**Kick-off: air-operated shut-off valve for tritium lines**

Laboratories that handle tritium and other hydrogen isotopes need a remotely worked shut-off valve for pipework inside gloveboxes. Plan for 300 a year.

**Duty**
- Gas from vacuum to 10 bar. Tritium breaks down polymers, so none may touch the gas.
- Open flow area at least 35 mm² at every point.
- Helium leakage below 1e-9 mbar l/s, through the closed valve and to the outside.
- Opens fully on 8 bar of air, bears 12 bar, and shuts by itself when air is lost.
- Life of 10,000 strokes. Bakes at 120 °C complete.

**Fit**
- Line ends are male 1/2 in face-seal fittings, 7/8-14 UNF, so the valve carries the female side: 10.2 mm bore, sealing circle 14.5 mm.
- The glovebox bracket takes two M5 screws on the diagonal of an 18 mm square. The line axis is 19 mm above it.
- Air comes through 2 mm tube. It must be possible to turn the air inlet to any side of the valve after installation.
- At most 110 mm between sealing faces, 95 mm wide, 155 mm above the bracket, 1.5 kg.

**Use and service**
- Position must be visible and must work the customer's sensor. The sensor has two M1.6 screws, 13 mm apart along the valve's height and 5.9 mm apart across it. Its switching point must adjust by 0.5 mm each way.
- The drive must come off without opening the gas space.
- Moving parts in the gas must be replaceable without cutting the line.
- A helium sniffer must find an outward leak at any joint that can be undone, or at the moving seal, without dismantling.

We are a mid-sized valve maker with machining, grinding, welding, polishing, sheet-metal work, a clean room and leak testing. Outside suppliers cast, forge, mould, sinter, form springs and thin metal, heat-treat and coat.

# The design

**Keeping polymers out of the gas**

Tritium rules out a packed stem and a soft seat. That leaves a metal tip on a metal seat, and a flexible metal wall between the gas and the drive.

The wall can be a diaphragm or a bellows. If I hold a flat metal diaphragm to about 0.8 mm of lift, 35 mm² of flow needs a seat circle of 35/(π × 0.8) = 14 mm. A metal seat wants some tens of newtons per millimetre of circle. At 47 N/mm that is 2.1 kN before the springs rise at all. A bellows allows more lift, so the seat can be small. I take the bellows.

The throat is 8 mm and opens into a 90 degree cone only 0.5 mm deep. A spherical tip of 6 mm radius touches that cone on a circle of 6 × √2 = 8.5 mm. A sphere still seats if the stem leans a little, where a matching cone would bear on one side. The tip is 316L faced with cobalt alloy. The seat is plain 316L, lapped in the body, and being softer it conforms to the tip.

The drive travels 2.5 mm and its coupling has 0.1 mm of lash, so the tip lifts at least 2.4 mm. From the throat's edge to the tip, the ring-shaped gap is then 1.96 mm wide and has about π × 7 × 1.96 = 43 mm². That is the narrowest place; the 7.5 mm inlet bore has 44 mm².

The bellows is 16.5 mm outside, 11 mm in the bore and 19.2 mm long, so the stroke shortens it by 13%. It is to be formed from thin 316L tube in three plies, whose thickness and folds aren't in the model yet and must be worked out for 10 bar and 10,000 strokes. Gas lies outside it and air inside.

**Force to shut, force to open**

Loss of air must shut the valve, so springs close it. One coil spring of 28 mm mean diameter and 6.5 mm wire would do the work, but it is about 36 mm tall when shut. That would bring the valve to roughly 154 mm, against a limit of 155. Twelve disc springs, 31.5 x 16.3 x 1.25, stand 21 mm tall.

The stack is 25.8 mm long when free, with a mean rate of 260 N/mm:
- shut: 4.8 × 260 = 1.25 kN
- open: 7.3 × 260 = 1.9 kN

Discs soften as they flatten, so the true figures lie nearer 1.3 and 1.8 kN. The seat gets 1250/26.7 = 47 N/mm. Gas at 10 bar on the bellows' mean area of 148 mm² lifts with 148 N, which leaves 41 N/mm.

A 72 mm cylinder around a 12 mm plunger has 3,958 mm². At 8 bar it gives 3.17 kN, which is 1.67 times the open spring force. Two stacked pistons of about 50 mm would make the drive slimmer, but they add a dividing wall, another sliding seal and some 14 mm of height. The brief allows 95 mm of width, so one piston wins.

At 12 bar the piston pushes with 4.75 kN. The springs take 1.8 kN and the upper stop takes 2.95 kN. The stop is an acetal pin in the top of the spring guide, which meets the lid's roof. It carries about 24 MPa where it rests on the guide, which is a lot for hot acetal. If it gives, the piston lands on the lid 0.2 mm later. The lower stop is the seat itself: the piston stays 0.5 mm clear of the cylinder floor.

Housing, lid and piston come to about 155 cm³. In steel they would weigh 1.2 kg and take the valve past 2 kg. In 7075 they weigh 0.44 kg.

**A drive that turns and comes off**

A plunger screwed to the stem would twist the bellows whenever the drive was turned. So the stem ends in a button, and the plunger has a T-slot claw that hooks over it from the side. The button can turn and has 0.5 mm of sideways float. Two bronze bushes alone guide the stem.

The housing stands on a flanged socket, screwed to the bonnet by M16 x 1. Two 2.5 mm pins pass through the housing into a ring groove in the socket. They carry the closing force and let the housing face any way. A set screw locks it. With air on, the spring force runs in a loop inside the housing, so that is the time to turn it.

Turning the socket sets the drive's height over the seat, and a locknut keeps it.

**Joints that can be opened and sniffed**

A welded bonnet would be tight, but then the bellows could not be replaced. I clamp an annealed copper gasket between two rounded beads on a 21.5 mm circle. With a torque factor of 0.15 to 0.25, 50 Nm on the M28 x 1 bonnet nut gives 12 to 7 kN, or 180 to 105 N/mm. The shut drive pulls the bonnet up with 1.25 kN, which leaves some 85 N/mm at worst.

Two small holes in the bonnet lead from the gasket and from inside the bellows to three 4 mm holes in the nut. The sniffer goes there, and a pin spanner fits the same holes. Each line nut has its own leak holes.

The line nut's back bore is 15.5 mm and the gland's collar is 20.1 mm, so a gland made in one with the body could never take its nut. The glands are therefore separate and butt-welded to stubs on the body. Each side of the weld has 6.35 mm of straight land for the orbital head. This makes 96 mm between sealing faces.

**Making three hundred a year**

That number doesn't repay casting or forging tools, and bar gives sound metal for vacuum. The body is milled from 316L bar; its neck, bead and seat are turned in one chucking so that they share an axis. Every gas passage is a straight drilling, including the 8 mm one at 30 degrees from chamber to outlet.

Round parts are turned. Socket, plunger and spring guide are also hardened and ground. The flag and the sensor bracket are milled from 6061. The gasket is cut by laser from strip, then annealed. Body, glands, stem and weld ring are electropolished before welding, and the seat is lapped afterwards.

Disc springs, shim, O-rings, steel pins, screws and the push-in air connector are bought.

**Order of assembly**

1. Slide the nuts onto the glands, hold them forward, and weld the glands to the body.
2. Weld tip, stem, bellows and weld ring into one unit and leak-test it.
3. Lay in gasket, bellows unit and bonnet with its bushes. Hold the bonnet by its flats and tighten the nut.
4. Fit the locknut, hook the plunger onto the stem, then screw the socket down over it, set it and lock it.
5. Lower the housing, then fit key pins and set screws.
6. Hold the plunger with a 3 mm bar through housing and plunger. Fit piston, spring guide, screw, stop pin, springs and shim.
7. Screw on the lid. Its thread bites 6.7 mm above its seat and the springs need 4.8 mm, so nearly two turns hold before any load comes.
8. Draw the bar, then fit flag and sensor bracket.

**Check against the brief**

- Polymer in the gas: none. Met.
- Flow area: 43 mm² at the narrowest place, against 35. Met.
- Gas from vacuum to 10 bar: 41 N/mm remain on the seat at 10 bar. Bellows and shell are to be pressure-tested.
- Leakage: to be tested, at the seat above all.
- Air: opens at 8 bar with 1.67 times the spring force, which leaves 1.27 kN for friction and bellows stiffness. Met by calculation. The 12 bar proof is to be tested.
- Shuts on loss of air: 1.25 kN of spring less 148 N of gas leaves 1.1 kN against seal friction. Met.
- 10,000 strokes: to be tested. I watch the bellows and the lid's 2.5 mm roof, whose root is rounded to 1 mm.
- Bake at 120 °C: not shown. The acetal pin, the NBR O-rings (good to about 100 °C) and the air connector with its plastic collar must first give way to PEEK, FKM and a connector rated for the bake; then it is to be tested.
- Line ends, bracket and air tube: 7/8-14 nuts, 10.2 mm bore, 14.5 mm sealing circle; two M5 on an 18 mm square, 19 mm below the axis; 2 mm push-in. Met.
- Size: 96 mm between faces, 82 mm wide, 138.5 mm high, against 110, 95 and 155. Met. The nuts reach 14.2 mm further at each end, over the customer's fittings.
- Mass: about 1.3 kg from volumes, against 1.5. Met, to be weighed.
- Air inlet to any side: met, though it always points down, and flag and sensor turn with it.
- Position: a flag shows in front of the housing, and the bracket slides 0.7 mm each way, against 0.5. Its holes match the sensor's 13 and 5.9 mm. Met; switching is to be tested with the customer's sensor.
- Drive off with the gas space shut: met, as the bonnet stays clamped, but the springs must first be released through the lid, and the line must be at low pressure, since 10 bar would lift the loose stem with 148 N. In case that is forgotten, the stem's shoulder meets the lower guide bush after 3.2 mm, which is 0.5 mm beyond the lift at which the piston lands on the lid. A shoulder 9 mm shorter would let the stem rise 12 mm and crush the bellows. The stop is to be tested at 10 bar with the drive off. The seat would still open. The customer must say whether the line can always be emptied first; if not, the stem needs a clamp.
- Moving parts replaceable: met, as they lift out in one unit. The seat stays in the body and can only be lapped again.
- Sniffing: met at gasket, bellows and both line nuts.

There is no second seal behind the bellows. I rely on the glovebox as the outer containment, which the customer has yet to confirm; otherwise a second seal must be added.

design.py (build123d, millimetres) builds the pieces and their assembly, and ends with product, the parts list, where each made piece names the folder of its shop programs. Its other words: bodies: what moves as one, the first standing still; joins: how the copies of a body hold; joints: a tree, each at 0 in the pose drawn; holds_by: the pair that keeps a setting, or hand, or load; stops: copies that meet at the end of a range; springs: their two ends; order: each copy with the way it comes from, and how far; show: about six seconds of the product at work; yearly: how many are made in a year; spec: the ratings, loads, sizes and flows of such a product; turn: leaves its place by turning.

FILE: design.py
"""Spring-closed, air-opened all-metal bellows valve for tritium, with 1/2 in female face-seal ends."""
import math

from build123d import *


STROKE = 2.5
FIT = 0.05  # play of sliding and centring fits, off the shaft
EDGE = 0.3  # broken edges
DRILL_POINT, JIG_POINT = 140, 118

# Line ports: face seal 1/2 female, 7/8-14 UNF
PORT_Z, PORT_BORE, PORT_TIP = 19, 10.2, 48
BEAD_D, BEAD_H, BEAD_R = 14.5, 0.4, 1
HEAD_D, HEAD_L, COLLAR_D, COLLAR_END, SHANK_D = 18.8, 2.2, 20.1, 4.8, 15.2
TUBE_D, WELD_LAND, STUB_END = 12.7, 6.35, 33  # butt weld under the nut, between straight lands for the orbital head's collets
NUT_AF, NUT_L, NUT_BACK_BORE, NUT_REACH = 27, 22.4, 15.5, 14.2
NUT_THREAD, NUT_PITCH, NUT_RELIEF = 22.23, 1.814, 3
NUT_BACK_D, NUT_MOUTH_D, NUT_CONE = 25.6, 26.4, 35
NUT_X, NUT_TURNS, LEAK_D, LEAK_AT = 23.4, (-97, 94), 1.5, 4.2
GLAND_L = PORT_TIP - STUB_END
NUT_WALL = NUT_L - NUT_REACH - COLLAR_END
WELD_TAPER = WELD_LAND + (SHANK_D - TUBE_D) / 2

# Body
BLOCK_L, BLOCK_W, BLOCK_H = 44.5, 32, 33.5
NECK_D, NECK_FOOT, NECK_RELIEF = 28, 35.5, 2.5
FINE = 1  # pitch of the neck, bonnet and lid threads
NECK_TOP, CHAMBER_D, PILOT_D, PILOT_H = 49, 19, 24, 3  # the pilot centres the bonnet on the seat
# Beads on neck and weld ring bite into the soft gasket: 50 Nm on the silvered bonnet nut give 7 to 12 kN, or 110 to 180 N a millimetre.
SEAL_D, GASKET_BORE, GASKET_D, GASKET_T = 21.5, 19.2, 23.8, 0.8
SEAT_Z, SEAT_W, THROAT_D, THROAT_END = 25, 0.5, 8, 15  # 90 degree seat
INLET_D, INLET_STEP, OUTLET_END = 7.5, 13, 10.5
SLANT_D, SLANT_X, SLANT_ANGLE = 8, 15, 30  # from the chamber to the outlet's axis
MOUNT_D, MOUNT_TAP, MOUNT_DRILL, MOUNT_HOLES = 5, 8, 10.5, ((-9, -9), (9, 9))  # two M5 in the base
PILOT_Z = NECK_TOP - BEAD_H - PILOT_H

# Tip, stem, bellows, weld ring and bonnet
TIP_R, TIP_NOSE_D, TIP_SHANK_D, TIP_SHANK_L, TIP_PLAY = 6, 6, 6, 6, 0.02  # faced with cobalt alloy; its shank centres it in the stem
STEM_Z, STEM_D, STEM_L, FOOT_T, STEM_BOSS_D, STEM_BOSS_H = 29.5, 8, 52.5, 1.5, 10, 22  # with the drive off, the boss meets the lower bush after 3.2, before the bellows is crushed
BUTTON_T, BUTTON_CROWN, WAIST_D, WAIST_L = 2.5, 0.3, 5, 3  # the stem ends in a button that turns and floats in the plunger's claw
BELLOWS_D, BELLOWS_BORE, LIP_T, LIP_ROOT = 16.5, 11, 0.4, 14  # thin lips take the bellows' welds
RING_BORE, RING_T, RING_LIP, RELIEF_D, RELIEF_H = 11.5, 2, 0.8, 13.5, 1.2  # a relief in the bonnet clears the ring's weld
BONNET_D, BONNET_L, BONNET_THREAD_FROM, SKIRT_D, BONNET_FLANGE = 16, 23.5, 6, 26.8, 3
BONNET_AF, BONNET_FLAT = 14, 5  # a spanner keeps the bonnet from turning on the gasket while its nut is tightened
BUSH_D, BUSH_L, BUSH_UP, BUSH_PRESS = 11, 9, 2.5, 0.04  # pressing closes the bore by as much
TIP_CENTRE = SEAT_Z - SEAT_W - THROAT_D / 2 + TIP_R * math.sqrt(2) - STEM_Z
TIP_NOSE = TIP_CENTRE - math.sqrt(TIP_R**2 - (TIP_NOSE_D / 2) ** 2)
RING_Z = NECK_TOP + GASKET_T + BEAD_H
BONNET_Z = RING_Z + RING_T
SKIRT_END = PILOT_Z + 0.5 - BONNET_Z
TEST_HOLES = (NECK_TOP + GASKET_T / 2 - BONNET_Z, BONNET_FLANGE / 2)  # lead helium from the gasket and from inside the bellows to the nut's holes
BELLOWS_Z = STEM_Z + FOOT_T
BELLOWS_L = RING_Z - BELLOWS_Z

# Bonnet nut and locknut
UNION_Z, UNION_D, UNION_H, UNION_FOOT_D, UNION_TOP_D, UNION_STEP = 36.5, 38, 22, 30, 32, 1.5
UNION_THREAD, UNION_RELIEF = 9.5, 8.5
SNIFF_D, SNIFF_ANGLES = 4, (45, 90, 135)  # for the sniffer and a three-pin spanner
LOCK_AF, LOCK_H, LOCK_TOP_D, LOCK_FOOT_D, LOCK_CONE, LOCK_TURN = 22, 8.5, 18, 20.5, 60, 1.5
UNION_DEPTH = BONNET_Z + BONNET_FLANGE - UNION_Z
SNIFF_Z = UNION_THREAD + UNION_RELIEF / 2

# Socket and housing
YOKE_Z, YOKE_D, YOKE_H, YOKE_FLAT, SLOT_W, SLOT_H = 67.5, 47, 29, 13.3, 6.2, 27
SOCKET_D, SOCKET_H, FLANGE_D, FLANGE_T, FLANGE_AF, RECESS_D, NOTCH_W = 22, 15, 28.3, 3.2, 26, 28.5, 11.5
GROOVE_Z, GROOVE_W = 8.3, 3
GROOVE_D, GROOVE_R = 18, 0.5
KEY_D, KEY_L, KEY_HOLE, KEY_END = 2.5, 32, 2.6, -8  # two pins in the groove carry the closing force; their ends stand out behind, to be drawn
SET_D, SET_L, DOG_D, DOG_L = 3, 10, 2, 1.5  # ISO 4028
CUP_D, CUP_H = 82, 22.5
CYLINDER_D, FLOOR_T, CYLINDER_H, LID_THREAD, LID_SEAT_D = 72, 4.5, 9, 76, 76.2
AIR_X, AIR_D, AIR_BODY_D, AIR_BODY_L, AIR_COLLAR_D, AIR_L, AIR_TUBE = 33.4, 3, 4.6, 7, 4.4, 9.4, 2
KEY_X, SET_Z = (GROOVE_D + KEY_HOLE) / 2, GROOVE_Z + GROOVE_W - KEY_HOLE / 2
SET_SCREWS = {180: KEY_X + KEY_D / 2, 90: GROOVE_D / 2, 0: KEY_X + KEY_D / 2}  # angle: tip; two hold the pins, one locks the swivel
HOUSING_H = YOKE_H + CUP_H
FLOOR = YOKE_H + FLOOR_T
LID_Z = YOKE_Z + HOUSING_H

# Plunger, piston and springs
PLUNGER_D, PLUNGER_PLAY, FLAG_SEAT, PLUNGER_FLAT, PLUNGER_GROOVES = 12, 0.08, 5, 5.8, (18.5, 25.5)
CLAW_H, CLAW_FLOAT, CLAW_LASH = 5, 0.5, 0.1  # a T-slot pushes and pulls the stem, but can't twist the bellows
TOMMY_D, TOMMY_Z = 3.1, 92.9  # a bar through slot, plunger and yoke holds the plunger while piston screw and lid are turned
CORD, CORD_GROOVE, CORD_DEPTH = 1.5, 2, 1.2  # the plunger's O-rings
PISTON_D, PISTON_T, PISTON_GAP, PISTON_SOCKET, HUB_D, HUB_H, HUB_PLAY = 71.8, 6, 0.5, 4, 10, 1.5, 0.15
SEAL_BORE, SEAL_CORD, SEAL_GROOVE = 68, 2.5, 3.3
PISTON_SCREW, PISTON_TAP, SCREW_SEAT, SCREW_CLEAR = 5, 9.5, 6.5, 5.5
GUIDE_D, GUIDE_BORE, GUIDE_FLANGE_D, GUIDE_FLANGE = 16, 9, 33, 1.5  # hard and ground, for the discs
STOP_D, STOP_HEAD, STOP_SHANK, STOP_PRESS, STOP_THREAD = 15.8, 3.5, 6, 0.1, 4  # an M4 screw jacks it out of the guide
# The stack presses with 1.3 kN shut and 1.8 kN open; 8 bar of air give 3.2 kN.
DISC_D, DISC_BORE, DISC_T, DISCS, DISC_FITTED = 31.5, 16.3, 1.25, 12, 1.75  # DIN 2093 B, 2.15 high when free
SHIM_BORE, SHIM_D, SHIM_T = 25, 35, 1  # DIN 988
PLUNGER_Z = STEM_Z + STEM_L - CLAW_H
CLAW_LIP = CLAW_H - BUTTON_T - CLAW_LASH
PISTON_Z = YOKE_Z + FLOOR + PISTON_GAP
PLUNGER_L = PISTON_Z + PISTON_SOCKET - PLUNGER_Z
GUIDE_Z = PISTON_Z + PISTON_T
STACK_Z, STACK_L = GUIDE_Z + GUIDE_FLANGE, DISCS * DISC_FITTED
GUIDE_L = GUIDE_FLANGE + STACK_L

# Lid: its greased thread bites 6.7 above the seat, two turns before the springs begin their 4.8 of preload.
RIM_T, BOSS_D, LID_H, LID_HOLE_D, LID_HOLE_Y, LID_TURN = 4, 44, 19.5, 2.5, 25, 4
LID_CORD, LID_CORD_GROOVE, LID_CORD_DEPTH = 1, 1.5, 0.8
SPRING_BORE, STOP_BORE, OVERTRAVEL = 35.2, 18, 0.2  # if the hot stop pin gives, the piston lands on the spigot
STOP_R = 1  # rounds the root of the thin roof that the stop pin loads at every stroke
LID_SPIGOT = LID_Z - (GUIDE_Z + STROKE + OVERTRAVEL)
CEILING = STACK_Z + STACK_L + SHIM_T - LID_Z
STOP_FACE = GUIDE_Z + GUIDE_L + STOP_HEAD + STROKE - LID_Z

# Flag and sensor bracket
FLAG_Z, FLAG_W, FLAG_H, FLAG_FRONT, FLAG_CORNER = 88, 6, 5.6, 15, 0.6
FINGER_H, FINGER_T, FINGER_END = 3.7, 1.5, -7.5
FLAG_SCREW, FLAG_CLEAR, FLAG_CBORE, FLAG_CBORE_H, FLAG_TAP = 2, 2.2, 4.3, 2.2, 5.5
BRACKET_X, BRACKET_Z, DOWEL_UP, DOWEL_D, DOWEL_L, DOWEL_IN, DOWEL_PRESS = -15.9, 84, 7.2, 2, 8, 4.5, 0.02
BASE_W, BASE_T, BASE_LOW, BRACKET_TOP, BASE_CHAMFER = 6.6, 4, -3.4, 9.8, 0.8
ARM_T, ARM_L, ARM_LOW, ARM_CHAMFER = 3.7, 10.5, -6.9, 1.2
BRACKET_SCREW, BRACKET_CLEAR, BRACKET_CBORE, BRACKET_CBORE_H, BRACKET_TAP = 2, 2.2, 5.3, 2.4, 6
ADJUST = 0.7  # the bracket slides so far each way on its two slots, to set the switching point
SENSOR_SCREW, SENSOR_HOLES = 1.6, ((-5.2, 2.8), (7.8, 8.7))
FLAG_R, BRACKET_R = 1, 1.5  # inside corners
FLAG_L = FLAG_FRONT - FLAG_SEAT

# Bought parts: O-rings as (bore, cord), cap screws as (thread, length, head, key)
O_RINGS = {"Plunger O-ring": (9.5, CORD), "Piston O-ring": (SEAL_BORE, SEAL_CORD), "Lid O-ring": (74.5, LID_CORD)}
SCREWS = {"Piston screw": (PISTON_SCREW, 16, 8.5, 4), "Flag screw": (FLAG_SCREW, 12, 3.8, 1.5), "Bracket screw": (BRACKET_SCREW, 6, 3.8, 1.5)}
COARSE = {1.6: 0.35, 2: 0.4, 3: 0.5, 4: 0.7, 5: 0.8}  # thread pitches

UP, DOWN = (Align.CENTER, Align.CENTER, Align.MIN), (Align.CENTER, Align.CENTER, Align.MAX)


def outline(*corners, bore=False):
    """(diameter, z) points of a turned outside or bore, from below; a third number chamfers that corner."""
    face = 2 if bore else -2
    path = [(corners[0][0] + face, corners[0][1]), *corners, (corners[-1][0] + face, corners[-1][1])]
    points = []
    for before, (d, z, *size), after in zip(path, corners, path[2:]):
        for other in (before, after) if size else ():
            share = size[0] / math.hypot((other[0] - d) / 2, other[1] - z)
            points.append((d + (other[0] - d) * share, z + (other[1] - z) * share))
        points += [] if size else [(d, z)]
    return points


def section(points):
    """The half section between an outline and its axis."""
    with BuildSketch(Plane.XZ) as half:
        Polygon(*dict.fromkeys([(0, points[0][1]), *[(d / 2, z) for d, z in points], (0, points[-1][1])]), align=None)
    return half.sketch


def band(d0, d1, z, width):
    """The section of a groove or ring."""
    with BuildSketch(Plane.XZ) as ring:
        with Locations((min(d0, d1) / 2, z)):
            Rectangle(abs(d1 - d0) / 2, width, align=Align.MIN)
    return ring.sketch


def point(d, angle=DRILL_POINT):
    """The height of a drill's point."""
    return d / 2 / math.tan(math.radians(angle / 2))


def drilled(d, depth, angle=DRILL_POINT):
    """The section of a drilled hole that runs from z = 0 along +z."""
    return section([(d, 0), (d, depth), (0, depth + point(d, angle))])


def tapped(d, length, depth, angle=DRILL_POINT):
    """The same for a blind thread."""
    core = d - COARSE[d]
    return section([(d, 0), (d, length), (core, length), (core, depth), (0, depth + point(core, angle))])


def hexagon_blank(af, length, foot_d, top_d, angle):
    """The outline that chamfers the corners of a hexagon at both ends."""
    corners = af / math.cos(math.radians(30)) + 0.2
    run = 0.5 / math.tan(math.radians(angle))
    return [(foot_d, 0), (corners, (corners - foot_d) * run), (corners, length - (corners - top_d) * run), (top_d, length)]


def thread(male, d, pitch, z0, z1):
    return {"male": male, "d": d, "pitch": pitch, "from": [0, 0, z0], "to": [0, 0, z1]}


# Turned outlines, and grooves as (diameter, diameter, z, width)
STUB = [(TUBE_D, 0), (TUBE_D, WELD_LAND), (SHANK_D, WELD_TAPER)]
BEAD_FOOT = GLAND_L - BEAD_H
GLAND_OUT = outline(*STUB, (SHANK_D, GLAND_L - COLLAR_END), (COLLAR_D, GLAND_L - COLLAR_END), (COLLAR_D, GLAND_L - HEAD_L, EDGE), (HEAD_D, GLAND_L - HEAD_L),
                    (HEAD_D, BEAD_FOOT, EDGE))
NUT_OUT = hexagon_blank(NUT_AF, NUT_L, NUT_BACK_D, NUT_MOUTH_D, NUT_CONE)
NUT_IN = outline((NUT_BACK_BORE, 0, EDGE), (NUT_BACK_BORE, NUT_WALL), (NUT_THREAD, NUT_WALL), (NUT_THREAD, NUT_L, EDGE), bore=True)
NUT_GROOVE = (NUT_THREAD, NUT_THREAD + 0.3, NUT_WALL, NUT_RELIEF)
NECK_OUT = outline((NECK_D, BLOCK_H), (NECK_D, PILOT_Z, 0.7), (PILOT_D - FIT, PILOT_Z), (PILOT_D - FIT, PILOT_Z + PILOT_H, 0.2))
NECK_GROOVE = (NECK_D - 1.5 * FINE, NECK_D, NECK_FOOT, NECK_RELIEF)
CHAMBER = outline((THROAT_D, THROAT_END), (THROAT_D, SEAT_Z, SEAT_W), (CHAMBER_D, SEAT_Z), (CHAMBER_D, PILOT_Z + PILOT_H, 0.2), bore=True)
TIP_SHANK = outline((2 * TIP_R, 0), (TIP_SHANK_D - TIP_PLAY, 0), (TIP_SHANK_D - TIP_PLAY, TIP_SHANK_L, EDGE))
STEM_OUT = outline((LIP_ROOT, 0), (LIP_ROOT, FOOT_T - LIP_T), (BELLOWS_D, FOOT_T - LIP_T), (BELLOWS_D, FOOT_T), (STEM_BOSS_D, FOOT_T), (STEM_BOSS_D, STEM_BOSS_H, 0.5), (STEM_D - FIT, STEM_BOSS_H),
                   (STEM_D - FIT, STEM_L - BUTTON_CROWN), (WAIST_D, STEM_L))
STEM_WAIST = (WAIST_D, STEM_D, STEM_L - BUTTON_T - WAIST_L, WAIST_L)
RING_OUT = outline((PILOT_D - FIT, 0, 0.2), (PILOT_D - FIT, RING_T, EDGE), (RING_BORE + 2 * LIP_T, RING_T), (RING_BORE + 2 * LIP_T, RING_T + RING_LIP))
RING_IN = outline((RING_BORE, 0), (RING_BORE, RING_T + RING_LIP), bore=True)
BONNET_OUT = outline((SKIRT_D, SKIRT_END, 0.2), (SKIRT_D, BONNET_FLANGE, EDGE), (BONNET_D, BONNET_FLANGE), (BONNET_D, BONNET_L, 0.7))
BONNET_IN = outline((PILOT_D, SKIRT_END, EDGE), (PILOT_D, 0), (RELIEF_D, 0), (RELIEF_D, RELIEF_H), (BUSH_D, RELIEF_H, EDGE), (BUSH_D, BONNET_L, EDGE), bore=True)
BUSH_OUT = outline((BUSH_D + BUSH_PRESS, 0, EDGE), (BUSH_D + BUSH_PRESS, BUSH_L, EDGE))
BUSH_IN = outline((STEM_D + BUSH_PRESS, 0, 0.2), (STEM_D + BUSH_PRESS, BUSH_L, 0.2), bore=True)
UNION_OUT = outline((UNION_FOOT_D, 0), (UNION_D, (UNION_D - UNION_FOOT_D) / 2), (UNION_D, UNION_H - UNION_STEP - (UNION_D - UNION_TOP_D) / 2),
                    (UNION_TOP_D, UNION_H - UNION_STEP), (UNION_TOP_D, UNION_H, EDGE))
UNION_IN = outline((NECK_D, 0, EDGE), (NECK_D, UNION_THREAD + UNION_RELIEF), (NECK_D - FINE, UNION_THREAD + UNION_RELIEF), (NECK_D - FINE, UNION_DEPTH),
                   (BONNET_D + 0.4, UNION_DEPTH, 0.5), (BONNET_D + 0.4, UNION_H, EDGE), bore=True)
UNION_GROOVE = (NECK_D, NECK_D + 0.4, UNION_THREAD, UNION_RELIEF)
LOCK_OUT = hexagon_blank(LOCK_AF, LOCK_H, LOCK_FOOT_D, LOCK_TOP_D, LOCK_CONE)
LOCK_IN = outline((BONNET_D, 0, 0.2), (BONNET_D, LOCK_H, 0.2), bore=True)
SOCKET_OUT = outline((FLANGE_D, 0, 0.2), (FLANGE_D, FLANGE_T), (SOCKET_D - FIT, FLANGE_T, 0.4), (SOCKET_D - FIT, SOCKET_H, 0.6))
SOCKET_IN = outline((BONNET_D, 0, 0.2), (BONNET_D, SOCKET_H, 0.2), bore=True)
SOCKET_GROOVE = (GROOVE_D, SOCKET_D, GROOVE_Z, GROOVE_W)
YOKE_OUT = outline((YOKE_D, 0, EDGE), (YOKE_D, YOKE_H), (CUP_D, YOKE_H, 0.5), (CUP_D, HOUSING_H, 0.2))
YOKE_IN = outline((RECESS_D, 0, 0.2), (RECESS_D, FLANGE_T), (SOCKET_D, FLANGE_T, 0.5), (SOCKET_D, SLOT_H), (PLUNGER_D, SLOT_H, 0.7), (PLUNGER_D, FLOOR), bore=True)
CUP_STEP, CUP_THREAD = FLOOR + CYLINDER_H, HOUSING_H - LID_CORD_GROOVE
CUP_IN = outline((CYLINDER_D, FLOOR), (CYLINDER_D, CUP_STEP - 1), (CYLINDER_D + 1.2, CUP_STEP), (LID_THREAD, CUP_STEP), (LID_THREAD, CUP_THREAD),
                 (LID_SEAT_D, CUP_THREAD), (LID_SEAT_D, HOUSING_H, EDGE), bore=True)
CUP_GROOVE = (LID_THREAD, LID_SEAT_D, CUP_STEP, 1.5 * FINE)
PLUNGER_OUT = outline((PLUNGER_D - PLUNGER_PLAY, 0, EDGE), (PLUNGER_D - PLUNGER_PLAY, PLUNGER_L, 0.5))
PISTON_OUT = outline((PISTON_D, 0, EDGE), (PISTON_D, PISTON_T, EDGE), (HUB_D - HUB_PLAY, PISTON_T), (HUB_D - HUB_PLAY, PISTON_T + HUB_H, EDGE))
PISTON_IN = outline((PLUNGER_D, 0, 0.6), (PLUNGER_D, PISTON_SOCKET), (SCREW_CLEAR, PISTON_SOCKET), (SCREW_CLEAR, PISTON_T + HUB_H), bore=True)
PISTON_GROOVE = (SEAL_BORE, PISTON_D, (PISTON_T - SEAL_GROOVE) / 2, SEAL_GROOVE)
GUIDE_OUT = outline((GUIDE_FLANGE_D, 0, 0.2), (GUIDE_FLANGE_D, GUIDE_FLANGE, 0.2), (GUIDE_D, GUIDE_FLANGE, EDGE), (GUIDE_D, GUIDE_L, 0.2))
GUIDE_IN = outline((HUB_D, 0, EDGE), (HUB_D, HUB_H + 0.5, 0.5), (SCREW_CLEAR, HUB_H + 0.5), (SCREW_CLEAR, SCREW_SEAT), (GUIDE_BORE, SCREW_SEAT, 0.2), (GUIDE_BORE, GUIDE_L, 0.2), bore=True)
STOP_OUT = outline((GUIDE_BORE + STOP_PRESS, -STOP_SHANK, 0.5), (GUIDE_BORE + STOP_PRESS, 0), (STOP_D, 0), (STOP_D, STOP_HEAD, EDGE))
STOP_IN = outline((STOP_THREAD, -STOP_SHANK), (STOP_THREAD, STOP_HEAD), bore=True)
LID_OUT = outline((LID_THREAD, -LID_SPIGOT, 0.6), (LID_THREAD, 0), (CUP_D, 0, 0.2), (CUP_D, RIM_T, EDGE), (BOSS_D, RIM_T), (BOSS_D, LID_H, EDGE))
LID_IN = outline((SPRING_BORE, -LID_SPIGOT, 0.6), (SPRING_BORE, CEILING), (STOP_BORE, CEILING), (STOP_BORE, STOP_FACE), bore=True)
LID_GROOVE = (LID_SEAT_D - 2 * LID_CORD_DEPTH, LID_THREAD, -LID_CORD_GROOVE, LID_CORD_GROOVE)
COLLAR_BARB = (AIR_TUBE + 1, AIR_TUBE + 1.8, AIR_BODY_L - 2, 1)


def make_body():
    with BuildPart() as body:
        Box(BLOCK_L, BLOCK_W, BLOCK_H, align=UP)
        chamfer(body.edges(), EDGE)
        revolve(section(NECK_OUT), Axis.Z)
        revolve(band(*NECK_GROOVE), Axis.Z, mode=Mode.SUBTRACT)
        with Locations((0, 0, NECK_TOP - BEAD_R)):
            Torus(SEAL_D / 2, BEAD_R)  # sealing bead
        inlet, outlet = (Plane((side * STUB_END, 0, PORT_Z), z_dir=(-side, 0, 0)) for side in (-1, 1))
        for end in (inlet, outlet):
            revolve(end * section([*STUB, (SHANK_D, STUB_END - BLOCK_L / 2)]), Axis(end.origin, end.z_dir))
        revolve(section([(0, THROAT_END - point(THROAT_D)), *CHAMBER]), Axis.Z, mode=Mode.SUBTRACT)
        for end, d, depth in ((inlet, PORT_BORE, STUB_END - INLET_STEP), (inlet, INLET_D, STUB_END), (outlet, PORT_BORE, STUB_END - OUTLET_END)):
            revolve(end * drilled(d, depth), Axis(end.origin, end.z_dir), mode=Mode.SUBTRACT)
        with Locations(Location((SLANT_X, 0, PORT_Z), (0, -SLANT_ANGLE, 0))):
            Cylinder(SLANT_D / 2, NECK_TOP - PORT_Z, align=UP, mode=Mode.SUBTRACT)
        for x, y in MOUNT_HOLES:
            revolve(Pos(x, y) * tapped(MOUNT_D, MOUNT_TAP, MOUNT_DRILL), Axis((x, y, 0), (0, 0, 1)), mode=Mode.SUBTRACT)
    return body.part


def make_gland():
    with BuildPart() as gland:
        revolve(section(GLAND_OUT), Axis.Z)
        with Locations((0, 0, GLAND_L - BEAD_R)):
            Torus(BEAD_D / 2, BEAD_R)  # sealing bead
        Cylinder(PORT_BORE / 2, GLAND_L, align=UP, mode=Mode.SUBTRACT)
    return gland.part


def make_line_nut():
    with BuildPart() as nut:
        with BuildSketch():
            RegularPolygon(NUT_AF / 2, 6, major_radius=False)
        extrude(amount=NUT_L)
        revolve(section(NUT_OUT), Axis.Z, mode=Mode.INTERSECT)
        revolve(section(NUT_IN), Axis.Z, mode=Mode.SUBTRACT)
        revolve(band(*NUT_GROOVE), Axis.Z, mode=Mode.SUBTRACT)
        with Locations(Location((0, 0, LEAK_AT), (90, 0, 0))):
            Cylinder(LEAK_D / 2, 2 * NUT_AF, mode=Mode.SUBTRACT)  # leak-test holes
    return nut.part


def make_tip():
    with BuildPart() as tip:
        with BuildSketch(Plane.XZ):
            with BuildLine():
                RadiusArc((TIP_NOSE_D / 2, TIP_NOSE), (TIP_R, TIP_CENTRE), -TIP_R)
                Polyline((TIP_R, TIP_CENTRE), *[(d / 2, z) for d, z in TIP_SHANK], (0, TIP_SHANK_L), (0, TIP_NOSE), (TIP_NOSE_D / 2, TIP_NOSE))
            make_face()
        revolve(axis=Axis.Z)
    return tip.part


def make_stem():
    with BuildPart() as stem:
        revolve(section(STEM_OUT), Axis.Z)
        revolve(band(*STEM_WAIST), Axis.Z, mode=Mode.SUBTRACT)
        revolve(drilled(TIP_SHANK_D, TIP_SHANK_L + 1), Axis.Z, mode=Mode.SUBTRACT)
    return stem.part


def make_ring(bore, d, length):
    with BuildPart() as ring:
        revolve(band(bore, d, 0, length), Axis.Z)
    return ring.part


def make_bellows():
    return make_ring(BELLOWS_BORE, BELLOWS_D, BELLOWS_L)


def make_body_gasket():
    return make_ring(GASKET_BORE, GASKET_D, GASKET_T)


def make_sleeve(outside, inside, *grooves):
    with BuildPart() as sleeve:
        revolve(section(outside), Axis.Z)
        for cut in (section(inside), *(band(*groove) for groove in grooves)):
            revolve(cut, Axis.Z, mode=Mode.SUBTRACT)
    return sleeve.part


def make_weld_ring():
    with BuildPart() as ring:
        add(make_sleeve(RING_OUT, RING_IN))
        with Locations((0, 0, BEAD_R - BEAD_H)):
            Torus(SEAL_D / 2, BEAD_R)  # sealing bead
    return ring.part


def make_bonnet():
    with BuildPart() as bonnet:
        add(make_sleeve(BONNET_OUT, BONNET_IN))
        with Locations((0, 0, BONNET_L)), GridLocations(0, BONNET_AF + BONNET_D, 1, 2):  # spanner flats
            Box(BONNET_D, BONNET_D, BONNET_FLAT, align=DOWN, mode=Mode.SUBTRACT)
        with Locations([Location((0, 0, z), (-90, 0, 0)) for z in TEST_HOLES]):
            Cylinder(LEAK_D / 2, SKIRT_D, align=UP, mode=Mode.SUBTRACT)
    return bonnet.part


def make_guide_bush():
    return make_sleeve(BUSH_OUT, BUSH_IN)


def make_bonnet_nut():
    with BuildPart() as nut:
        add(make_sleeve(UNION_OUT, UNION_IN, UNION_GROOVE))
        with Locations((0, 0, SNIFF_Z)), Locations([Rot(0, 0, angle) * Rot(0, 90, 0) for angle in SNIFF_ANGLES]):
            Cylinder(SNIFF_D / 2, UNION_D, align=UP, mode=Mode.SUBTRACT)
    return nut.part


def make_locknut():
    with BuildPart() as nut:
        add(make_sleeve(LOCK_OUT, LOCK_IN))
        with BuildSketch():
            RegularPolygon(LOCK_AF / 2, 6, major_radius=False)
        extrude(amount=LOCK_H, mode=Mode.INTERSECT)
    return nut.part


def make_socket():
    with BuildPart() as socket:
        add(make_sleeve(SOCKET_OUT, SOCKET_IN, SOCKET_GROOVE))
        fillet(socket.edges().filter_by(GeomType.CIRCLE).filter_by(lambda edge: math.isclose(2 * edge.radius, GROOVE_D)), GROOVE_R)
        Box(2 * FLANGE_D, FLANGE_AF, SOCKET_H, align=UP, mode=Mode.INTERSECT)  # spanner flats
    return socket.part


def make_housing():
    with BuildPart() as housing:
        add(make_sleeve(YOKE_OUT, YOKE_IN + CUP_IN, CUP_GROOVE))
        with Locations((0, -YOKE_FLAT, 0)):
            Box(YOKE_D, YOKE_D, YOKE_H, align=(Align.CENTER, Align.MAX, Align.MIN), mode=Mode.SUBTRACT)  # the flat
            Box(SLOT_W, YOKE_FLAT, SLOT_H, align=UP, mode=Mode.SUBTRACT)  # the flag's slot
            Box(NOTCH_W, YOKE_FLAT, FLANGE_T, align=UP, mode=Mode.SUBTRACT)
        with Locations((0, 0, SET_Z)), Locations([Rot(0, 0, angle) * Rot(0, 90, 0) for angle in SET_SCREWS]):
            Cylinder(SET_D / 2, YOKE_D, align=UP, mode=Mode.SUBTRACT)
            with Locations((0, 0, YOKE_D / 2)):
                Cone(SET_D / 2, SET_D / 2 + EDGE, EDGE, align=DOWN, mode=Mode.SUBTRACT)
        with Locations(Location((0, 0, TOMMY_Z - YOKE_Z), (-90, 0, 0))):
            Cylinder(TOMMY_D / 2, YOKE_D, align=UP, mode=Mode.SUBTRACT)
        with Locations((AIR_X, 0, YOKE_H)):
            Cylinder(AIR_D / 2, FLOOR_T, align=UP, mode=Mode.SUBTRACT)
        screw, dowel = (Plane((BRACKET_X, -YOKE_FLAT, BRACKET_Z - YOKE_Z + up), z_dir=(0, 1, 0)) for up in (0, DOWEL_UP))
        keys = [Plane((side * KEY_X, YOKE_D / 2, SET_Z), z_dir=(0, -1, 0)) for side in (-1, 1)]
        for place, cut in ((screw, tapped(BRACKET_SCREW, BRACKET_TAP, BRACKET_TAP + 1.5, JIG_POINT)), (dowel, drilled(DOWEL_D - DOWEL_PRESS, DOWEL_IN + 1, JIG_POINT)),
                           *((key, drilled(KEY_HOLE, YOKE_D / 2 - KEY_END, JIG_POINT)) for key in keys)):
            revolve(place * cut, Axis(place.origin, place.z_dir), mode=Mode.SUBTRACT)
    return housing.part


def make_plunger():
    with BuildPart() as plunger:
        revolve(section(PLUNGER_OUT), Axis.Z)
        for z in PLUNGER_GROOVES:
            revolve(band(PLUNGER_D - 2 * CORD_DEPTH, PLUNGER_D, z, CORD_GROOVE), Axis.Z, mode=Mode.SUBTRACT)
        for d, z in ((WAIST_D, 0), (STEM_D, CLAW_LIP)):  # the claw, open to the rear
            with BuildSketch(Plane.XY.offset(z)):
                SlotCenterPoint((0, PLUNGER_D / 2), (0, 0), d + CLAW_FLOAT)
            extrude(amount=CLAW_H - z, mode=Mode.SUBTRACT)
        with Locations((0, -FLAG_SEAT - PLUNGER_D / 2, FLAG_Z - PLUNGER_Z)):
            Box(PLUNGER_D, PLUNGER_D, PLUNGER_FLAT, mode=Mode.SUBTRACT)  # the flag's flat
        with Locations(Location((0, 0, TOMMY_Z - PLUNGER_Z), (90, 0, 0))):
            Cylinder(TOMMY_D / 2, 2 * PLUNGER_D, mode=Mode.SUBTRACT)
        top, flat = Plane((0, 0, PLUNGER_L), z_dir=(0, 0, -1)), Plane((0, -FLAG_SEAT, FLAG_Z - PLUNGER_Z), z_dir=(0, 1, 0))
        for place, cut in ((top, tapped(PISTON_SCREW, PISTON_TAP, PLUNGER_Z + PLUNGER_L - TOMMY_Z)), (flat, tapped(FLAG_SCREW, FLAG_TAP, FLAG_TAP + 1.5))):
            revolve(place * cut, Axis(place.origin, place.z_dir), mode=Mode.SUBTRACT)
    return plunger.part


def make_piston():
    return make_sleeve(PISTON_OUT, PISTON_IN, PISTON_GROOVE)


def make_spring_guide():
    return make_sleeve(GUIDE_OUT, GUIDE_IN)


def make_stop_pin():
    return make_sleeve(STOP_OUT, STOP_IN)


def make_lid():
    with BuildPart() as lid:
        add(make_sleeve(LID_OUT, LID_IN, LID_GROOVE))
        fillet(lid.edges().filter_by(GeomType.CIRCLE).filter_by_position(Axis.Z, STOP_FACE, STOP_FACE), STOP_R)
        with GridLocations(0, 2 * LID_HOLE_Y, 1, 2):  # vents, which also take a pin spanner
            Cylinder(LID_HOLE_D / 2, 2 * LID_H, mode=Mode.SUBTRACT)
    return lid.part


# Flag and bracket are drawn on their backs: the screw is the z axis, and y is up in the product.
FLAG_OUTLINE = [(FINGER_END, -FLAG_H / 2), (FLAG_W / 2 - FLAG_CORNER, -FLAG_H / 2), (FLAG_W / 2, FLAG_CORNER - FLAG_H / 2), (FLAG_W / 2, FLAG_H / 2 - FLAG_CORNER),
                (FLAG_W / 2 - FLAG_CORNER, FLAG_H / 2), (FLAG_CORNER - FLAG_W / 2, FLAG_H / 2), (-FLAG_W / 2, FLAG_H / 2 - FLAG_CORNER),
                (-FLAG_W / 2, FINGER_H - FLAG_H / 2), (FINGER_END, FINGER_H - FLAG_H / 2)]
ARM_X = BASE_W / 2
BRACKET_OUTLINE = [(-ARM_X, BASE_LOW), (ARM_X, BASE_LOW), (ARM_X, ARM_LOW), (ARM_X + ARM_T, ARM_LOW), (ARM_X + ARM_T, BRACKET_TOP), (-ARM_X, BRACKET_TOP)]
BRACKET_SLOTS = {0: BRACKET_CLEAR, DOWEL_UP: DOWEL_D + FIT}  # height: width


def make_flag():
    with BuildPart() as flag:
        with BuildSketch():
            shape = Polygon(*FLAG_OUTLINE, align=None)
            fillet(shape.vertices().sort_by_distance(FLAG_OUTLINE[7])[0], FLAG_R)
        extrude(amount=FLAG_L)
        with Locations((-FLAG_W / 2, 0, 0)):  # leaves the finger in front of the yoke
            Box(FLAG_W, 2 * FLAG_H, FLAG_L - FINGER_T, align=(Align.MAX, Align.CENTER, Align.MIN), mode=Mode.SUBTRACT)
        with Locations((0, 0, FLAG_L)):
            CounterBoreHole(FLAG_CLEAR / 2, FLAG_CBORE / 2, FLAG_CBORE_H)
    return flag.part


def make_sensor_bracket():
    with BuildPart() as bracket:
        with BuildSketch():
            shape = Polygon(*BRACKET_OUTLINE, align=None)
            fillet(shape.vertices().sort_by_distance(BRACKET_OUTLINE[1])[0], BRACKET_R)
        extrude(amount=BASE_T)
        with Locations((ARM_X, ARM_LOW, 0)):
            Box(ARM_T, BRACKET_TOP - ARM_LOW, ARM_L, align=Align.MIN)
        chamfer(bracket.edges().filter_by(Axis.X).group_by(Axis.Z)[-1], ARM_CHAMFER)
        chamfer(bracket.edges().filter_by(Axis.Y).group_by(Axis.X)[0].sort_by(Axis.Z)[-1], BASE_CHAMFER)
        with BuildSketch():
            for y, width in BRACKET_SLOTS.items():
                SlotCenterPoint((0, y), (0, y + ADJUST), width)
        extrude(amount=BASE_T, mode=Mode.SUBTRACT)
        chamfer(bracket.faces().filter_by(Plane.XY).filter_by_position(Axis.Z, BASE_T, BASE_T)[0].inner_wires().sort_by(Axis.Y)[-1].edges(), EDGE)
        with Locations((0, 0, BASE_T)):
            CounterSinkHole(BRACKET_CBORE / 2, BRACKET_CBORE / 2 + 0.2, BRACKET_CBORE_H, 90)
        with Locations([Location((ARM_X, y, z), (0, 90, 0)) for y, z in SENSOR_HOLES]):
            Cylinder(SENSOR_SCREW / 2, ARM_T, align=UP, mode=Mode.SUBTRACT)
    return bracket.part


def make_o_ring(bore, cord):
    with BuildPart() as ring:
        Torus((bore + cord) / 2, cord / 2)
    return ring.part


def make_spring_stack():
    """Discs laid alternately, as preloaded; the end discs bear on their outer edges."""
    cone = DISC_FITTED - DISC_T
    with BuildPart() as stack:
        with BuildSketch(Plane.XZ):
            for k in range(DISCS):
                outer, inner = (k * DISC_FITTED + lift for lift in ((cone, 0) if k % 2 else (0, cone)))
                Polygon((DISC_D / 2, outer), (DISC_D / 2, outer + DISC_T), (DISC_BORE / 2, inner + DISC_T), (DISC_BORE / 2, inner), align=None)
                with Locations(((DISC_BORE / 2 + 0.2 if k % 2 else DISC_D / 2 - 0.2), k * DISC_FITTED)):  # where the discs bear on each other
                    Rectangle(0.4, 0.1, align=(Align.CENTER, Align.CENTER if k else Align.MIN))
        revolve(axis=Axis.Z)
    return stack.part


def make_cap_screw(d, length, head, key):
    with BuildPart() as screw:
        revolve(section(outline((d, -length, 0.12 * d), (d, 0), (head, 0), (head, d, 0.09 * d))), Axis.Z)
        with BuildSketch(Plane.XY.offset(d)):
            RegularPolygon(key / 2, 6, major_radius=False, rotation=30)
        extrude(amount=-0.55 * d, mode=Mode.SUBTRACT)
    return screw.part


def make_set_screw():
    with BuildPart() as screw:
        revolve(section(outline((DOG_D, 0, 0.2), (DOG_D, DOG_L), (SET_D, DOG_L + 0.5), (SET_D, SET_L, EDGE))), Axis.Z)
        with BuildSketch(Plane.XY.offset(SET_L)):
            RegularPolygon(SET_D / 4, 6, major_radius=False)
        extrude(amount=-2, mode=Mode.SUBTRACT)
    return screw.part


def make_dowel(d, length):
    with BuildPart() as dowel:
        revolve(section(outline((d, 0, EDGE), (d, length, EDGE))), Axis.Z)
    return dowel.part


def make_air_connector():
    return make_sleeve(outline((AIR_D, -3, EDGE), (AIR_D, 0), (AIR_BODY_D, 0), (AIR_BODY_D, AIR_BODY_L, 0.2)),
                       [(1.2, -3), (1.2, 1), (AIR_TUBE, 1), (AIR_TUBE, AIR_BODY_L - 2), (AIR_TUBE + 1, AIR_BODY_L - 2), (AIR_TUBE + 1, AIR_BODY_L)], COLLAR_BARB)


def make_air_collar():
    return make_sleeve(outline((AIR_TUBE + 1.8, AIR_BODY_L - 2), (AIR_TUBE + 1.8, AIR_BODY_L - 1), (AIR_TUBE + 1, AIR_BODY_L - 1), (AIR_TUBE + 1, AIR_L - 1),
                               (AIR_COLLAR_D, AIR_L - 1), (AIR_COLLAR_D, AIR_L, 0.2)),
                       [(AIR_TUBE, AIR_BODY_L - 2), (AIR_TUBE, AIR_L)])


def at(z):
    return Location((0, 0, z))


def port(side, x):
    return Location((side * x, 0, PORT_Z), (0, side * 90, 0))


def front(x, y, z):
    return Location((x, -y, z), (90, 0, 0))

if __name__ == "__main__":
    gland, line_nut, bush, set_screw = make_gland(), make_line_nut(), make_guide_bush(), make_set_screw()
    plunger_ring, key_pin = make_o_ring(*O_RINGS["Plunger O-ring"]), make_dowel(KEY_D, KEY_L)
    air_port = Location((AIR_X, 0, YOKE_Z + YOKE_H), (180, 0, 0))
    assembly = Compound(children=[
        at(0) * make_body(),  # Body-1
        *[port(side, STUB_END) * gland for side in (-1, 1)],  # Gland
        *[port(side, NUT_X) * Rot(0, 0, turn) * line_nut for side, turn in zip((-1, 1), NUT_TURNS)],  # Line nut
        at(NECK_TOP) * make_body_gasket(),  # Body gasket-1
        at(STEM_Z) * make_tip(),  # Tip-1
        at(STEM_Z) * make_stem(),  # Stem-1
        at(BELLOWS_Z) * make_bellows(),  # Bellows-1
        at(RING_Z) * make_weld_ring(),  # Weld ring-1
        at(BONNET_Z) * make_bonnet(),  # Bonnet-1
        *[at(z) * bush for z in (BONNET_Z + BUSH_UP, BONNET_Z + BONNET_L - BUSH_L)],  # Guide bush
        at(UNION_Z) * make_bonnet_nut(),  # Bonnet nut-1
        at(YOKE_Z - LOCK_H) * Rot(0, 0, 30 + LOCK_TURN) * make_locknut(),  # Locknut-1
        at(YOKE_Z) * make_socket(),  # Socket-1
        at(YOKE_Z) * make_housing(),  # Housing-1
        *[Location((side * KEY_X, KEY_END, YOKE_Z + SET_Z), (-90, 0, 0)) * key_pin for side in (-1, 1)],  # Key pin
        *[Rot(0, 0, angle) * Location((tip, 0, YOKE_Z + SET_Z), (0, 90, 0)) * set_screw for angle, tip in SET_SCREWS.items()],  # Set screw
        at(PLUNGER_Z) * make_plunger(),  # Plunger-1
        *[at(PLUNGER_Z + z + CORD_GROOVE / 2) * plunger_ring for z in PLUNGER_GROOVES],  # Plunger O-ring
        at(PISTON_Z) * make_piston(),  # Piston-1
        at(PISTON_Z + PISTON_T / 2) * make_o_ring(*O_RINGS["Piston O-ring"]),  # Piston O-ring-1
        at(GUIDE_Z) * make_spring_guide(),  # Spring guide-1
        at(GUIDE_Z + SCREW_SEAT) * make_cap_screw(*SCREWS["Piston screw"]),  # Piston screw-1
        at(GUIDE_Z + GUIDE_L) * make_stop_pin(),  # Stop pin-1
        at(STACK_Z + STACK_L) * make_ring(SHIM_BORE, SHIM_D, SHIM_T),  # Shim-1
        at(STACK_Z) * make_spring_stack(),  # Disc spring stack-1
        at(LID_Z) * Rot(0, 0, LID_TURN) * make_lid(),  # Lid-1
        at(LID_Z - LID_CORD_GROOVE / 2) * make_o_ring(*O_RINGS["Lid O-ring"]),  # Lid O-ring-1
        front(0, FLAG_SEAT, FLAG_Z) * make_flag(),  # Flag-1
        front(0, FLAG_FRONT - FLAG_CBORE_H, FLAG_Z) * make_cap_screw(*SCREWS["Flag screw"]),  # Flag screw-1
        front(BRACKET_X, YOKE_FLAT, BRACKET_Z) * make_sensor_bracket(),  # Sensor bracket-1
        front(BRACKET_X, YOKE_FLAT + BASE_T - BRACKET_CBORE_H, BRACKET_Z) * make_cap_screw(*SCREWS["Bracket screw"]),  # Bracket screw-1
        front(BRACKET_X, YOKE_FLAT - DOWEL_IN, BRACKET_Z + DOWEL_UP) * make_dowel(DOWEL_D, DOWEL_L),  # Dowel-1
        air_port * make_air_connector(),  # Air connector-1
        air_port * make_air_collar(),  # Air collar-1
    ])


def made(folder, material, finish, *threads):
    return {"folder": folder, "material": material, "finish": finish, **({"threads": list(threads)} if threads else {})}


WETTED, STEEL, BLUE = "stainless steel 316L", "stainless steel", "#0a86b4 anodised aluminium"
CONNECTOR = "push-in pneumatic fitting M3, 2 mm tube, straight, 12 bar"
NUT_FORWARD, NUT_BACK = PORT_TIP + NUT_REACH - NUT_L - NUT_X, BLOCK_L / 2 - NUT_X
NUTS = (("inlet nut", "Line nut-1", "Gland-1", -1), ("outlet nut", "Line nut-2", "Gland-2", 1))
LOCKED = {"Piston screw-1": "Plunger-1", "Flag screw-1": "Plunger-1", **{f"Set screw-{k}": "Housing-1" for k in (1, 2, 3)}}


def put(*copies, way=(0, 0, 1), travel=40):
    return {"put": list(copies), "from": list(way), "travel": travel}


product = {
    "name": "Pneumatic all-metal bellows valve for tritium, 1/2 in face seal",
    "yearly": 300,
    "pieces": {
        "Body": made("body", WETTED, STEEL, thread(True, NECK_D, FINE, NECK_FOOT + NECK_RELIEF, PILOT_Z)),
        "Gland": made("gland", WETTED, STEEL),
        "Line nut": made("line_nut", "stainless steel 316", STEEL, thread(False, NUT_THREAD, NUT_PITCH, NUT_WALL + NUT_RELIEF, NUT_L)),
        "Body gasket": made("body_gasket", "copper OFHC", "copper"),
        "Tip": made("tip", WETTED, STEEL),
        "Stem": made("stem", WETTED, STEEL),
        "Bellows": made("bellows", WETTED, STEEL),
        "Weld ring": made("weld_ring", WETTED, STEEL),
        "Bonnet": made("bonnet", "stainless steel 316", STEEL, thread(True, BONNET_D, FINE, BONNET_THREAD_FROM, BONNET_L)),
        "Guide bush": made("guide_bush", "bronze CuSn12", "bronze"),
        "Bonnet nut": made("bonnet_nut", "stainless steel 316", STEEL, thread(False, NECK_D, FINE, 0, UNION_THREAD)),
        "Locknut": made("locknut", "stainless steel 304", STEEL, thread(False, BONNET_D, FINE, 0, LOCK_H)),
        "Socket": made("socket", "stainless steel 440C", STEEL, thread(False, BONNET_D, FINE, 0, SOCKET_H)),
        "Housing": made("housing", "aluminium 7075-T6", "#d6cfc2 anodised aluminium", thread(False, LID_THREAD, FINE, CUP_STEP + 1.5 * FINE, CUP_THREAD)),
        "Plunger": made("plunger", "tool steel S7", "blackened steel"),
        "Piston": made("piston", "aluminium 7075-T6", "grey anodised aluminium"),
        "Spring guide": made("spring_guide", "tool steel S7", "blackened steel"),
        "Stop pin": made("stop_pin", "acetal (POM)", "white plastic"),
        "Lid": made("lid", "aluminium 7075-T6", BLUE, thread(True, LID_THREAD, FINE, -LID_SPIGOT, -LID_CORD_GROOVE)),
        "Flag": made("flag", "aluminium 6061-T6", BLUE),
        "Sensor bracket": made("sensor_bracket", "aluminium 6061-T6", BLUE),
        **{name: {"bought": f"ORING {bore}x{cord}", "material": "rubber NBR"} for name, (bore, cord) in O_RINGS.items()},
        **{name: {"bought": f"ISO4762 M{d}x{length}", "material": "stainless steel 304", "finish": STEEL} for name, (d, length, _, _) in SCREWS.items()},
        "Dowel": {"bought": "ISO2338 2x8", "material": "stainless steel 304", "finish": STEEL},
        "Key pin": {"bought": "hardened dowel pin 2.5 m6 x 32, steel, DIN 6325", "material": "bearing steel 100Cr6", "finish": "steel", "grams": 1.2},
        "Set screw": {"bought": "dog-point set screw ISO 4028 M3 x 10, 45H", "material": "alloy steel 42CrMo4", "finish": "zinc steel", "grams": 0.4,
                      "threads": [thread(True, SET_D, 0.5, DOG_L, SET_L)]},
        "Shim": {"bought": "shim ring 25 x 35 x 1, steel, DIN 988", "material": "spring steel", "finish": "steel", "grams": 3.7},
        "Disc spring stack": {"bought": "stack of 12 disc springs DIN 2093 B 31.5 x 16.3 x 1.25, 25.8 long, 260 N/mm", "material": "spring steel 51CrV4",
                              "finish": "blackened steel", "grams": 67},
        "Air connector": {"bought": CONNECTOR, "material": "brass", "finish": "brass", "grams": 0.8, "threads": [thread(True, AIR_D, 0.5, 0, -3)]},  # with its sealing washer
        "Air collar": {"bought": CONNECTOR, "material": "PP", "finish": "white plastic", "grams": 0.05},
    },
    "bodies": {
        "frame": ["Body-1"],
        # The stem only rises with the plunger: its button lies loose in the claw, so the actuator can turn without it
        "stem": ["Stem-1", "Tip-1", "Plunger-1", "Plunger O-ring-1", "Plunger O-ring-2", "Piston-1", "Piston O-ring-1", "Spring guide-1", "Piston screw-1", "Stop pin-1", "Flag-1", "Flag screw-1"],
        "bracket": ["Sensor bracket-1"],
        **{name: [nut] for name, nut, _, _ in NUTS},
    },
    "joins": [
        ["Gland-1", "Body-1", "weld"], ["Gland-2", "Body-1", "weld"],  # orbital butt welds, with the nuts slid forward
        ["Tip-1", "Stem-1", "weld"],  # electron beam, all round
        ["Bellows-1", "Weld ring-1", "weld"],  # electron beam, where its cuff ends at the ring's lip; its other end is welded likewise to the stem's foot, and stands under "springs"
        ["Guide bush-1", "Bonnet-1", "press"], ["Guide bush-2", "Bonnet-1", "press"], ["Stop pin-1", "Spring guide-1", "press"], ["Dowel-1", "Housing-1", "press"],
        *[[screw, piece, "glue"] for screw, piece in LOCKED.items()],  # threadlocker in the threads
    ],
    "joints": [
        {"name": "lift", "type": "slide", "on": "frame", "moves": "stem", "at": [0, 0, BONNET_Z + BONNET_L / 2], "axis": [0, 0, 1], "range": [0, STROKE]},
        {"name": "switching point", "type": "slide", "on": "frame", "moves": "bracket", "at": [BRACKET_X, -YOKE_FLAT, BRACKET_Z], "axis": [0, 0, 1], "range": [-ADJUST, ADJUST],
         "holds_by": ["Bracket screw-1", "Sensor bracket-1"]},
        *[{"name": name, "type": "turn-slide", "on": "frame", "moves": name, "at": [side * NUT_X, 0, PORT_Z], "axis": [side, 0, 0],
           "range": {"slide": [NUT_BACK, NUT_FORWARD], "turn": [-180, 180]}, "holds_by": "hand"} for name, _, _, side in NUTS],  # the nuts turn without end
    ],
    "stops": [
        {"joint": "lift", "at": 0, "between": ["Tip-1", "Body-1"]},
        {"joint": "lift", "at": STROKE, "between": ["Stop pin-1", "Lid-1"]},
        *[{"joint": "switching point", "at": end, "between": ["Sensor bracket-1", "Dowel-1"]} for end in (-ADJUST, ADJUST)],
        *[{"joint": f"{name}.slide", "at": end, "between": [nut, other]} for name, nut, gland_copy, _ in NUTS for end, other in ((NUT_BACK, "Body-1"), (NUT_FORWARD, gland_copy))],
    ],
    "springs": [
        {"copy": "Disc spring stack-1", "from": ["stem", [0, 0, STACK_Z]], "to": ["frame", [0, 0, STACK_Z + STACK_L]]},
        {"copy": "Bellows-1", "from": ["stem", [0, 0, BELLOWS_Z]], "to": ["frame", [0, 0, BELLOWS_Z + BELLOWS_L]]},
    ],
    "order": [
        {"put": ["Body-1"]},
        *[step for name, nut, gland_copy, side in NUTS for step in (
            {"group": name, "steps": [{"put": [gland_copy]}, put(nut, way=(-side, 0, 0))]}, put(f"@{name}", way=(side, 0, 0)))],
        put("Body gasket-1"),
        {"group": "bellows unit", "steps": [{"put": ["Stem-1"]}, put("Tip-1", way=(0, 0, -1)), put("Bellows-1", travel=60), put("Weld ring-1")]},
        put("@bellows unit"),
        {"group": "bonnet", "steps": [{"put": ["Bonnet-1"]}, put("Guide bush-1", way=(0, 0, -1)), put("Guide bush-2")]},
        put("@bonnet"), put("Bonnet nut-1", travel=60), put("Locknut-1"),
        {"group": "plunger", "steps": [{"put": ["Plunger-1"]}, put("Plunger O-ring-1"), put("Plunger O-ring-2")]},
        put("@plunger", way=(0, -1, 0)), put("Socket-1", travel=50),  # the socket is set for the piston's gap and locked before the housing covers its flats
        {"group": "housing", "steps": [{"put": ["Housing-1"]}, put("Dowel-1", way=(0, -1, 0)), put("Air connector-1", "Air collar-1", way=(0, 0, -1))]},
        put("@housing", travel=50), put("Key pin-1", "Key pin-2", way=(0, 1, 0)),
        *[put(f"Set screw-{k}", way=(round(math.cos(math.radians(angle))), round(math.sin(math.radians(angle))), 0)) for k, angle in enumerate(SET_SCREWS, 1)],
        {"group": "piston", "steps": [{"put": ["Piston-1"]}, put("Piston O-ring-1")]},
        put("@piston"), put("Spring guide-1"), put("Piston screw-1"), put("Stop pin-1"), put("Disc spring stack-1"), put("Shim-1"),
        {"group": "lid", "steps": [{"put": ["Lid-1"]}, put("Lid O-ring-1", way=(0, 0, -1))]},  # this ring shields and brakes the thread; the spring room is vented
        put("@lid"), *[put(copy, way=(0, -1, 0)) for copy in ("Flag-1", "Flag screw-1", "Sensor bracket-1", "Bracket screw-1")],
    ],
    "show": [
        {"move": {f"{name}.{way}": value for name, _, _, _ in NUTS for way, value in (("slide", NUT_FORWARD), ("turn", 120))}, "seconds": 1.5},
        *[{"move": {"lift": lift}, "seconds": 0.9} for lift in (STROKE, 0, STROKE, 0)],
        {"move": {f"{name}.{way}": 0 for name, _, _, _ in NUTS for way in ("slide", "turn")}, "seconds": 1},
    ],
    "spec": {
        "size": [2 * PORT_TIP, CUP_D, LID_Z + LID_H],
        # Each port is a standard face seal once its nut is slid forward to the gland's collar.
        "mates": [[gland_copy, "face seal 1/2 female", [side * PORT_TIP, 0, PORT_Z], [side, 0, 0]] for _, _, gland_copy, side in NUTS]
                 + [["Body-1", f"M{MOUNT_D}", [x, y, 0], [0, 0, -1]] for x, y in MOUNT_HOLES],
        "vacuum": ["Body-1", "Gland-1", "Gland-2", "Stem-1", "Bellows-1", "Weld ring-1", "Body gasket-1"], "mbar": 1e-7, "bake_c": 120, "bar": 10, "range_c": [-25, 120],
        "wetted": ["Body-1", "Gland-1", "Gland-2", "Tip-1", "Stem-1", "Bellows-1", "Weld ring-1", "Body gasket-1"], "meets": ["tritium", "hydrogen"],
        "flows": [{"of": "tritium gas", "bar": 10, "in": [1 - PORT_TIP, 0, PORT_Z], "out": [PORT_TIP - 1, 0, PORT_Z], "open": {"lift": STROKE}, "shut": {"lift": 0}, "bore": INLET_D}],
        "work": [{"drive": "lift", "by": "fluid", "out": "lift", "travel": STROKE, "rated": round(0.8 * math.pi / 4 * (CYLINDER_D**2 - PLUNGER_D**2))}],  # at 8 bar
        "loads": [{"in": "Body-1", "bar": 10}, {"in": "Housing-1", "bar": 12}, {"joint": "lift", "newtons": 3000}],  # 12 bar of air less the springs
    },
}
